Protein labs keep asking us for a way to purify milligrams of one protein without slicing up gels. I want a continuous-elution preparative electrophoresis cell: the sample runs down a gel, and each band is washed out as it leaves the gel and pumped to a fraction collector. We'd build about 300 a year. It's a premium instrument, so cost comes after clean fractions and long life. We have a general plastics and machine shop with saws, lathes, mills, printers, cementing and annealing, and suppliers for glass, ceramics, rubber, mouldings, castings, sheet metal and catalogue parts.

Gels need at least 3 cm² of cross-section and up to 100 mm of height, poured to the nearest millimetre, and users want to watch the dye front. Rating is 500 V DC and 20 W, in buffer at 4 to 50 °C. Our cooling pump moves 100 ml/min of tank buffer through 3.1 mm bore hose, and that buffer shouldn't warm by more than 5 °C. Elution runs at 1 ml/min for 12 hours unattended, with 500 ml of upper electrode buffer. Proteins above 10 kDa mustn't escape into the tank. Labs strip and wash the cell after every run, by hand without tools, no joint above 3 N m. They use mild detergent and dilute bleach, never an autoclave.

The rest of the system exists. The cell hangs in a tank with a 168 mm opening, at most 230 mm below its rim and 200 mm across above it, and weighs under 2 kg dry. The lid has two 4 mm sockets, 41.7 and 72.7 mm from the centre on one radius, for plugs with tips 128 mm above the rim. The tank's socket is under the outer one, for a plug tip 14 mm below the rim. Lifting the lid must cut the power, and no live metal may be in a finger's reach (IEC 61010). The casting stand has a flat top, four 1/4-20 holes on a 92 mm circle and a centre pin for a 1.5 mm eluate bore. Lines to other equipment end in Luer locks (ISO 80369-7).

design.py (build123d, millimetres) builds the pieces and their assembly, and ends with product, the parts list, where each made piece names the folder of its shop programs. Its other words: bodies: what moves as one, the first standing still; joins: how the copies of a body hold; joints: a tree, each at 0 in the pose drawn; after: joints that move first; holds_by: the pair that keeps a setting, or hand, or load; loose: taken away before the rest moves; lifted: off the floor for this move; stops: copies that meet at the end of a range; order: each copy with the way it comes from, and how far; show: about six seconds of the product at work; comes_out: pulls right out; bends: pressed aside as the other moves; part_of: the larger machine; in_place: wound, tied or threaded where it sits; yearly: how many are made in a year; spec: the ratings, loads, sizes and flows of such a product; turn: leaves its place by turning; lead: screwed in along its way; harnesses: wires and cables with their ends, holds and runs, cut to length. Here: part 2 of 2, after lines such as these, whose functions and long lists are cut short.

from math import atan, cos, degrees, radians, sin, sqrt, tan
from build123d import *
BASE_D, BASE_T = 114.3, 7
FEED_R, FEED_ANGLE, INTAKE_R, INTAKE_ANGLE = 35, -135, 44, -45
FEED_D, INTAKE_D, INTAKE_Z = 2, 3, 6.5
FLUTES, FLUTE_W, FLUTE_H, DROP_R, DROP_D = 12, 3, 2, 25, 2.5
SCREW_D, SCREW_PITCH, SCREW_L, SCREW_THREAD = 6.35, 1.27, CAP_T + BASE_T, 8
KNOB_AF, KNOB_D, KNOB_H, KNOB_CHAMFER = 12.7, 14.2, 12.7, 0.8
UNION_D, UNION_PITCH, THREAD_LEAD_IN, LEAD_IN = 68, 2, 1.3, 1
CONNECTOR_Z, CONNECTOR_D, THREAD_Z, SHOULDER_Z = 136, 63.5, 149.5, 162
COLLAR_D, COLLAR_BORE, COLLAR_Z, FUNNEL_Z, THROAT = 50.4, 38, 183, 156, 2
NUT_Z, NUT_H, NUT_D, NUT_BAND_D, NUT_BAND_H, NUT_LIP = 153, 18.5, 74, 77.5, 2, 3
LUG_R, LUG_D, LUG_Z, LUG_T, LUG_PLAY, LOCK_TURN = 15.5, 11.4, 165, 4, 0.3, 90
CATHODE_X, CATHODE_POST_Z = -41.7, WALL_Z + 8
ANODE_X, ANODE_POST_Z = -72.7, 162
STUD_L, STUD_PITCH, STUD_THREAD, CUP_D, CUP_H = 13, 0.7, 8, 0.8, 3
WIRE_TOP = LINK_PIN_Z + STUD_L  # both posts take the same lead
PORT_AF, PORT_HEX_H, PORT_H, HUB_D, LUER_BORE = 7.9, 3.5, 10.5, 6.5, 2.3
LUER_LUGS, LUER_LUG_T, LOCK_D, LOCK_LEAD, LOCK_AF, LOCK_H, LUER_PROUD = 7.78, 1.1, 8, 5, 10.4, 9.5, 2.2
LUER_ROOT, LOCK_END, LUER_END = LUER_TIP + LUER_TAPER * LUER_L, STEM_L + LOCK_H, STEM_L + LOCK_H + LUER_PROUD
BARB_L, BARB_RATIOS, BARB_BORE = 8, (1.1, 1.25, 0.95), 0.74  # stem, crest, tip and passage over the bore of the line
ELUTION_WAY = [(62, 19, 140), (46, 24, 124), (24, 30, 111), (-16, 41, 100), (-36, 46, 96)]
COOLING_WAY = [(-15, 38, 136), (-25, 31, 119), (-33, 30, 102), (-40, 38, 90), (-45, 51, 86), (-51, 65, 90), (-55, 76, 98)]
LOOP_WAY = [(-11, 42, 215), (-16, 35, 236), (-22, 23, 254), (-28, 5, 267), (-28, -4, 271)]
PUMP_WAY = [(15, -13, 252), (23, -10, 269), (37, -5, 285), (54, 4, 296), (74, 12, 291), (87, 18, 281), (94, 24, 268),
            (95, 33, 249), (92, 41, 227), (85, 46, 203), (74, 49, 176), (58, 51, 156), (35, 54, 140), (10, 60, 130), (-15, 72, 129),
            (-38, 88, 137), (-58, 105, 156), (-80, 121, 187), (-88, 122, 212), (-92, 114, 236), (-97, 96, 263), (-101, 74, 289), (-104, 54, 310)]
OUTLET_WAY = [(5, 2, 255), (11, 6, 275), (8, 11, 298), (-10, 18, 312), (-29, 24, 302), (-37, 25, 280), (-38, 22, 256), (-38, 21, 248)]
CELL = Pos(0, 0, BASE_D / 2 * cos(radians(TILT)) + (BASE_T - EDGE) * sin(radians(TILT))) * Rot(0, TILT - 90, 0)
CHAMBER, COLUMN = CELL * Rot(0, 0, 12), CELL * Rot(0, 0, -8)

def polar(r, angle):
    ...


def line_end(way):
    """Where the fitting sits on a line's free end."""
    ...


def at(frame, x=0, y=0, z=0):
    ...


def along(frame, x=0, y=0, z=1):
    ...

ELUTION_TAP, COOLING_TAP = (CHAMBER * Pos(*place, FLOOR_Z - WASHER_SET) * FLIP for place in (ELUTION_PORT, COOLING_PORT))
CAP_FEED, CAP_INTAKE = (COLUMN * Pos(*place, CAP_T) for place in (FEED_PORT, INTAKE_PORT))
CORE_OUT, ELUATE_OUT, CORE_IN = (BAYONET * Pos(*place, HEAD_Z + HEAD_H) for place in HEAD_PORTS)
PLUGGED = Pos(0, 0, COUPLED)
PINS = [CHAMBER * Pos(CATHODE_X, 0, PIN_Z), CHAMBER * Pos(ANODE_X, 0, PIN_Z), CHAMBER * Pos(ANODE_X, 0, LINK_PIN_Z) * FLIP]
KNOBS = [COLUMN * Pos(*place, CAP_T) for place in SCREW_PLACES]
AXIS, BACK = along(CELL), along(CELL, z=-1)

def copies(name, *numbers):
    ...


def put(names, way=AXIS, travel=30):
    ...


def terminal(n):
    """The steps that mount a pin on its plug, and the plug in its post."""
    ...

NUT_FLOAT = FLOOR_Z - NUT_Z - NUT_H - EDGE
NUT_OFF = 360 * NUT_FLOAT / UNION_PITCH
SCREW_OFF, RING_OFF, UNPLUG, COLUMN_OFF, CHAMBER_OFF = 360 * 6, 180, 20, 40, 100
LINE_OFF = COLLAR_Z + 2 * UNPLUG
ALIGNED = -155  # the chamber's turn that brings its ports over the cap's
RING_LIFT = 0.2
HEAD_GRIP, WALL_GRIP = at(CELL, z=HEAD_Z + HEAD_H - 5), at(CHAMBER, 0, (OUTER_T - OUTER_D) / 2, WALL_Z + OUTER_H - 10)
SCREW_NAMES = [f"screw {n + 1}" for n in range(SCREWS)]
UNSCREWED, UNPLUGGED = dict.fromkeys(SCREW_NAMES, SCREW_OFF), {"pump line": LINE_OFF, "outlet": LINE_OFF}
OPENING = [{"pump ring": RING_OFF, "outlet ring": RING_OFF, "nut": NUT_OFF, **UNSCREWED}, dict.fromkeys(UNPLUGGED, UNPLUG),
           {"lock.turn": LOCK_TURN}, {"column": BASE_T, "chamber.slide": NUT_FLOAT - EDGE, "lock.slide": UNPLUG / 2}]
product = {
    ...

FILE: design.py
    "joints": [
        # Once out of the base, the screws hang in the cap and leave with the column, which lifts right off
        *[{"name": name, "type": "screw", "on": "base", "moves": name, "at": at(place), "axis": AXIS, "pitch": SCREW_PITCH,
           "range": [0, SCREW_OFF], "comes_out": True} for name, place in zip(SCREW_NAMES, KNOBS)],
        {"name": "column", "type": "slide", "on": "base", "moves": "column", "at": at(CELL), "axis": AXIS, "range": [0, COLUMN_OFF],
         "after": UNSCREWED, "comes_out": True, "holds_by": "hand"},
        # Once off its thread, the nut lies on the neck's flange and leaves with the chamber
        {"name": "nut", "type": "screw", "on": "column", "moves": "nut", "at": at(CELL, z=NUT_Z), "axis": AXIS, "pitch": UNION_PITCH,
         "range": [0, NUT_OFF], "comes_out": True},
        # The chamber turns only once it has risen on the O-ring; drawn down, the ring's grip keeps the setting
        {"name": "chamber", "type": "turn-slide", "on": "column", "moves": "chamber", "at": at(CELL, z=SHOULDER_Z), "axis": AXIS,
         "range": {"slide": [0, CHAMBER_OFF]}, "after": {"nut": NUT_OFF, **UNPLUGGED, "chamber.slide": RING_LIFT},
         "comes_out": True, "holds_by": "hand", "lifted": True},
        # Ramps and detents keep the turn and the height; the lifted core is held by hand
        {"name": "lock", "type": "turn-slide", "on": "column", "moves": "core", "at": at(CELL, z=LUG_Z), "axis": AXIS,
         "range": {"turn": [0, LOCK_TURN], "slide": [0, COLLAR_Z]}, "after": {**UNPLUGGED, "lock.turn": LOCK_TURN},
         "comes_out": True, "holds_by": ["Detent-1", "Core head-1"]},
        # With its ring undone, each outgoing line only sticks in its port; it is taken away before core or chamber moves
        *[joint for line, ring, place in (("pump line", "pump ring", CORE_OUT), ("outlet", "outlet ring", ELUATE_OUT)) for joint in (
            {"name": line, "type": "slide", "on": "chamber", "moves": line, "at": at(place), "axis": AXIS, "range": [0, LINE_OFF],
             "after": {ring: RING_OFF}, "loose": True},
            {"name": ring, "type": "screw", "on": line, "moves": ring, "at": at(place), "axis": AXIS, "pitch": LOCK_LEAD,
             "range": [0, RING_OFF], "comes_out": True})],
    ],
    "stops": [{"joint": "lock.turn", "at": turn, "between": ["Core head-1", "Connector-1"]} for turn in (0, LOCK_TURN)],
    "bends": [[f"Detent-{n}", "Core head-1"] for n in (1, 2)],
    # Each lead is long enough to be soldered with its terminal held above the post
    "harnesses": [{"name": name, "after": after,
                   "ends": {"lid": {"on": f"Contact pin-{n}", "by": "solder", "at": at(PINS[n - 1], z=-STUD_L), "out": BACK},
                            "foot": {"on": foot, "by": "solder", "at": at(CHAMBER, x, 0, WIRE_TOP), "out": AXIS}},
                   "runs": [["lid", 105, *[at(CHAMBER * Pos(x), *polar(4.5, 90 * k), 263 - 4 * k) for k in range(11)], "foot"]],
                   "wires": [[net, "lid.1", "foot.1", "AWG26 PTFE 600 V white", 0.04]]}
                  for name, net, n, x, foot, after in (("Cathode lead", "CATHODE", 1, CATHODE_X, "Cathode-1", "Cathode-1"),
                                                       ("Anode link", "ANODE", 2, ANODE_X, "Contact pin-3", "Anode post-1"))],
    "order": [
        # Nuts, ports, Luer locks and thumb screws are screwed home along their ways
        {"put": ["Neck-1"]}, put("Ring nut-1", travel=40), put("Chamber floor-1"), put("Inner wall-1"), put("Outer wall-1"),
        put("Anode post-1", travel=140), *terminal(3), *terminal(2), put("Finger guard-1", BACK),
        # The cathode's post is wired and shut on the bench, and cemented in under a gauge that spaces the two pins
        {"group": "electrode", "steps": [{"put": ["Post foot-1"]}, put("Cathode-1", BACK), put("Cathode post-1"), *terminal(1)]},
        put("@electrode", travel=130),
        put(copies("Sealing washer", 1, 2), BACK), put(["Floor port-1", "Bulkhead port-1"], BACK),
        {"group": "column", "steps": [
            {"put": ["Gel tube-1"]}, put("Connector-1"), put(copies("Detent", 1, 2)), put("Elution cap-1", BACK), put("Fluted gasket-1", BACK),
            put(copies("Port seal", 1, 2)), put(["White port-1", "Clear port-1"]), put("Small O-ring-1"),
            # The tip seal is left long as a leader, drawn through the core's tip and then trimmed flush
            {"group": "core", "steps": [
                {"put": ["Core head-1"]}, put("Capillary-1", BACK, 50), put("Divider-1", BACK, 180), put("Tip seal-1", BACK), put("Cooling core-1", BACK, 180),
                put(copies("Port seal", 3, 4, 5)), put(["White port-2", "Clear port-2", "Clear port-3"])]},
            {**put("@core", travel=200), "turn": {"at": at(CELL), "axis": AXIS, "angle": LOCK_TURN}},
            {"group": "base", "steps": [{"put": ["Elution base-1"]}, put("Support frit-1"), put("Dialysis membrane-1"), put("Elution frit-1"), put("Large O-ring-1")]},
            put("@base", BACK), put(copies("Thumb screw", 1, 2, 3, 4))]},
        put("@column", BACK, 80),
        put(["White Luer-1", "Clear Luer-1"], BACK, 10),
        *[{**put([f"{line} Luer-1", f"{line} lock ring-1"], travel=10), "lead": LOCK_LEAD, "at": at(place)}
          for line, place in (("Outlet", ELUATE_OUT), ("Pump", CORE_OUT))],
        {"put": ["Elution feedline-1", "Cooling feedline-1", "Cooling loop-1", "Pump hose-1", "Outlet line-1"], "in_place": "threaded"},
        *[put(name, along(line_end(way), z=-1), 10) for name, way in (
            ("White Luer-2", ELUTION_WAY), ("Clear Luer-2", COOLING_WAY), ("Clear Luer-3", LOOP_WAY), ("Clear Luer-4", PUMP_WAY))],
        {"put": ["Outlet port-1"], "path": [along(line_end(OUTLET_WAY), z=-7), along(CELL, 0, -10, 0), along(CELL, z=100)]},
    ],
    "show": [*[{"move": move, "seconds": 0.7} for move in OPENING], *[{"move": dict.fromkeys(move, 0), "seconds": 0.7} for move in reversed(OPENING)]],
    "spec": {
        "volts": 500, "watts": 20, "bar": 0.3, "range_c": [4, 50], "grams": 1500, "meets": ["water", "bleach"],
        "wetted": ["Gel tube-1", "Cooling core-1", "Elution frit-1", "Dialysis membrane-1", "Capillary-1", "Fluted gasket-1",
                   "Inner wall-1", "Outer wall-1", "Chamber floor-1", "Neck-1", "Cathode post-1", "Post foot-1", "Anode post-1", "Cathode-1",
                   "Connector-1", "Detent-1", "Small O-ring-1", "Elution cap-1", "Elution base-1", "Large O-ring-1", "Support frit-1",
                   "Thumb screw-1", "Core head-1", "Divider-1", "Tip seal-1", "Port seal-1", "Sealing washer-1", "White port-2", "Clear port-1",
                   "Floor port-1", "Bulkhead port-1", "Outlet port-1", "White Luer-1", "Clear Luer-1", "Pump Luer-1", "Outlet Luer-1",
                   "Pump lock ring-1", "Outlet lock ring-1", "Elution feedline-1", "Cooling feedline-1", "Cooling loop-1", "Pump hose-1", "Outlet line-1"],
        "mates": [["Clear port-1", "luer female lock"], ["Outlet port-1", "luer female lock"], ["White Luer-2", "luer male lock"], ["Clear Luer-4", "luer male lock"],
                  ["Pump Luer-1", "luer male"], ["Core head-1", "1/4-28 port"], ["Contact pin-1", "4 mm plug"]],
        "flows": [{"of": "water", "bar": 0.3, "in": start, "out": end, "bore": bore} for start, end, bore in (
            (at(ELUTION_TAP, z=-4), at(line_end(ELUTION_WAY), z=1 - LUER_END), 2),  # reservoir to feedline's end
            (at(CAP_FEED, z=PORT_H - 1), at(COLUMN, *polar(DROP_R, 0), 1), 1.5),  # cap to the rim of the frit
            (at(CELL, z=1), at(line_end(OUTLET_WAY), z=1 - PORT_H), 1),  # frit to the outlet
            (at(COLUMN, *polar(BASE_D / 2 - INTAKE_D, INTAKE_ANGLE), INTAKE_Z), at(CAP_INTAKE, z=PORT_H - 1), 2),  # tank to the cap's port
            (at(line_end(COOLING_WAY), z=1 - LUER_END), at(line_end(LOOP_WAY), z=1 - LUER_END), 2),  # through the floor
            (at(CORE_IN, z=PORT_H - 1), at(line_end(PUMP_WAY), z=1 - LUER_END), 2))],  # through the core to the pump
        "acts": [
            {"act": "lower the core into the collar", "joint": "lock.slide", "from": COLLAR_Z, "to": 0, "grip": "Core head-1", "at": HEAD_GRIP,
             "hold": "Connector-1", "by": ["weight"], "curve": [[COLLAR_Z, 0.2], [0, 0.2]], "source": "worked"},
            {"act": "twist-lock the core", "joint": "lock.turn", "from": LOCK_TURN, "to": 0, "grip": "Core head-1", "at": HEAD_GRIP,
             "hold": "Connector-1", "by": [["Detent-1", "Core head-1"], ["Detent-2", "Core head-1"], ["Connector-1", "Core head-1"]],
             "curve": [[LOCK_TURN, 10], [15, 10], [8, 300], [1, 100], [0, 300]], "source": "worked"},
            {"act": "set the column on the base", "joint": "column", "from": BASE_T, "to": 0, "grip": "Connector-1", "at": at(CELL, z=CONNECTOR_Z + 7),
             "hold": "Elution base-1", "by": ["weight"], "curve": [[BASE_T, 3], [0, 3]], "source": "worked"},
            {"act": "tighten a thumb screw", "joint": "screw 1", "from": SCREW_OFF, "to": 0, "grip": "Thumb screw-1", "at": at(KNOBS[0], z=KNOB_H / 2),
             "hold": "Elution base-1", "by": [["Large O-ring-1", "Elution cap-1"], ["Fluted gasket-1", "Dialysis membrane-1"],
                                              ["Fluted gasket-1", "Elution frit-1"], ["Thumb screw-1", "Elution base-1"]],
             "curve": [[SCREW_OFF, 5], [260, 5], [140, 30], [10, 125], [0, 300]], "source": "worked"},
            {"act": "press the chamber onto the connector", "joint": "chamber.slide", "from": NUT_FLOAT, "to": 0, "grip": "Outer wall-1",
             "at": WALL_GRIP, "hold": "Connector-1", "by": [["Neck-1", "Small O-ring-1"]],
             "curve": [[NUT_FLOAT, 2], [0.5, 2], [0, 100]], "source": "worked"},
            # Let go with the nut still off, the chamber rises and lies on the O-ring by its weight alone
            {"act": "turn the chamber's ports over the cap's", "joint": "chamber.turn", "from": 0, "to": ALIGNED, "grip": "Outer wall-1",
             "at": WALL_GRIP, "hold": "Connector-1", "by": [["Neck-1", "Small O-ring-1"]], "curve": [[0, 220], [ALIGNED, 220]], "source": "worked"},
            {"act": "luer lock", "mate": "luer male lock", "grip": "White Luer-2", "at": at(line_end(ELUTION_WAY), z=LOCK_H / 2 - LOCK_END), "hold": "Elution cap-1",
             "by": ["taper"], "curve": [[0, 2], [240, 5], [270, 80]], "source": "worked"},
            {"act": "tighten the ring nut", "joint": "nut", "from": NUT_OFF, "to": 0, "grip": "Ring nut-1", "at": at(CELL, *polar(NUT_D / 2, -35), NUT_Z + NUT_H / 3),
             "hold": "Connector-1", "by": [["Neck-1", "Small O-ring-1"], ["Ring nut-1", "Connector-1"]], "curve": [[NUT_OFF, 20], [90, 20], [0, 2500]], "source": "worked"},
            {"act": "luer slip", "joint": "pump line", "from": 10, "to": 0, "grip": "Pump hose-1", "at": at(CORE_OUT * PLUGGED, z=BARB_L / 2),
             "hold": "Core head-1", "by": [["Pump Luer-1", "Clear port-3"]], "curve": [[10, 0], [0.4, 0.5], [0, 25]], "source": "worked"},
            {"act": "luer lock", "joint": "pump ring", "from": RING_OFF, "to": 0, "grip": "Pump lock ring-1",
             "at": at(CORE_OUT * PLUGGED, 0, -LOCK_AF / 2, LOCK_H / 2 - LOCK_END), "hold": "Core head-1",
             "by": [["Pump Luer-1", "Clear port-3"], ["Pump lock ring-1", "Clear port-3"]], "curve": [[RING_OFF, 2], [30, 5], [0, 80]], "source": "worked"},
        ],
    },
}
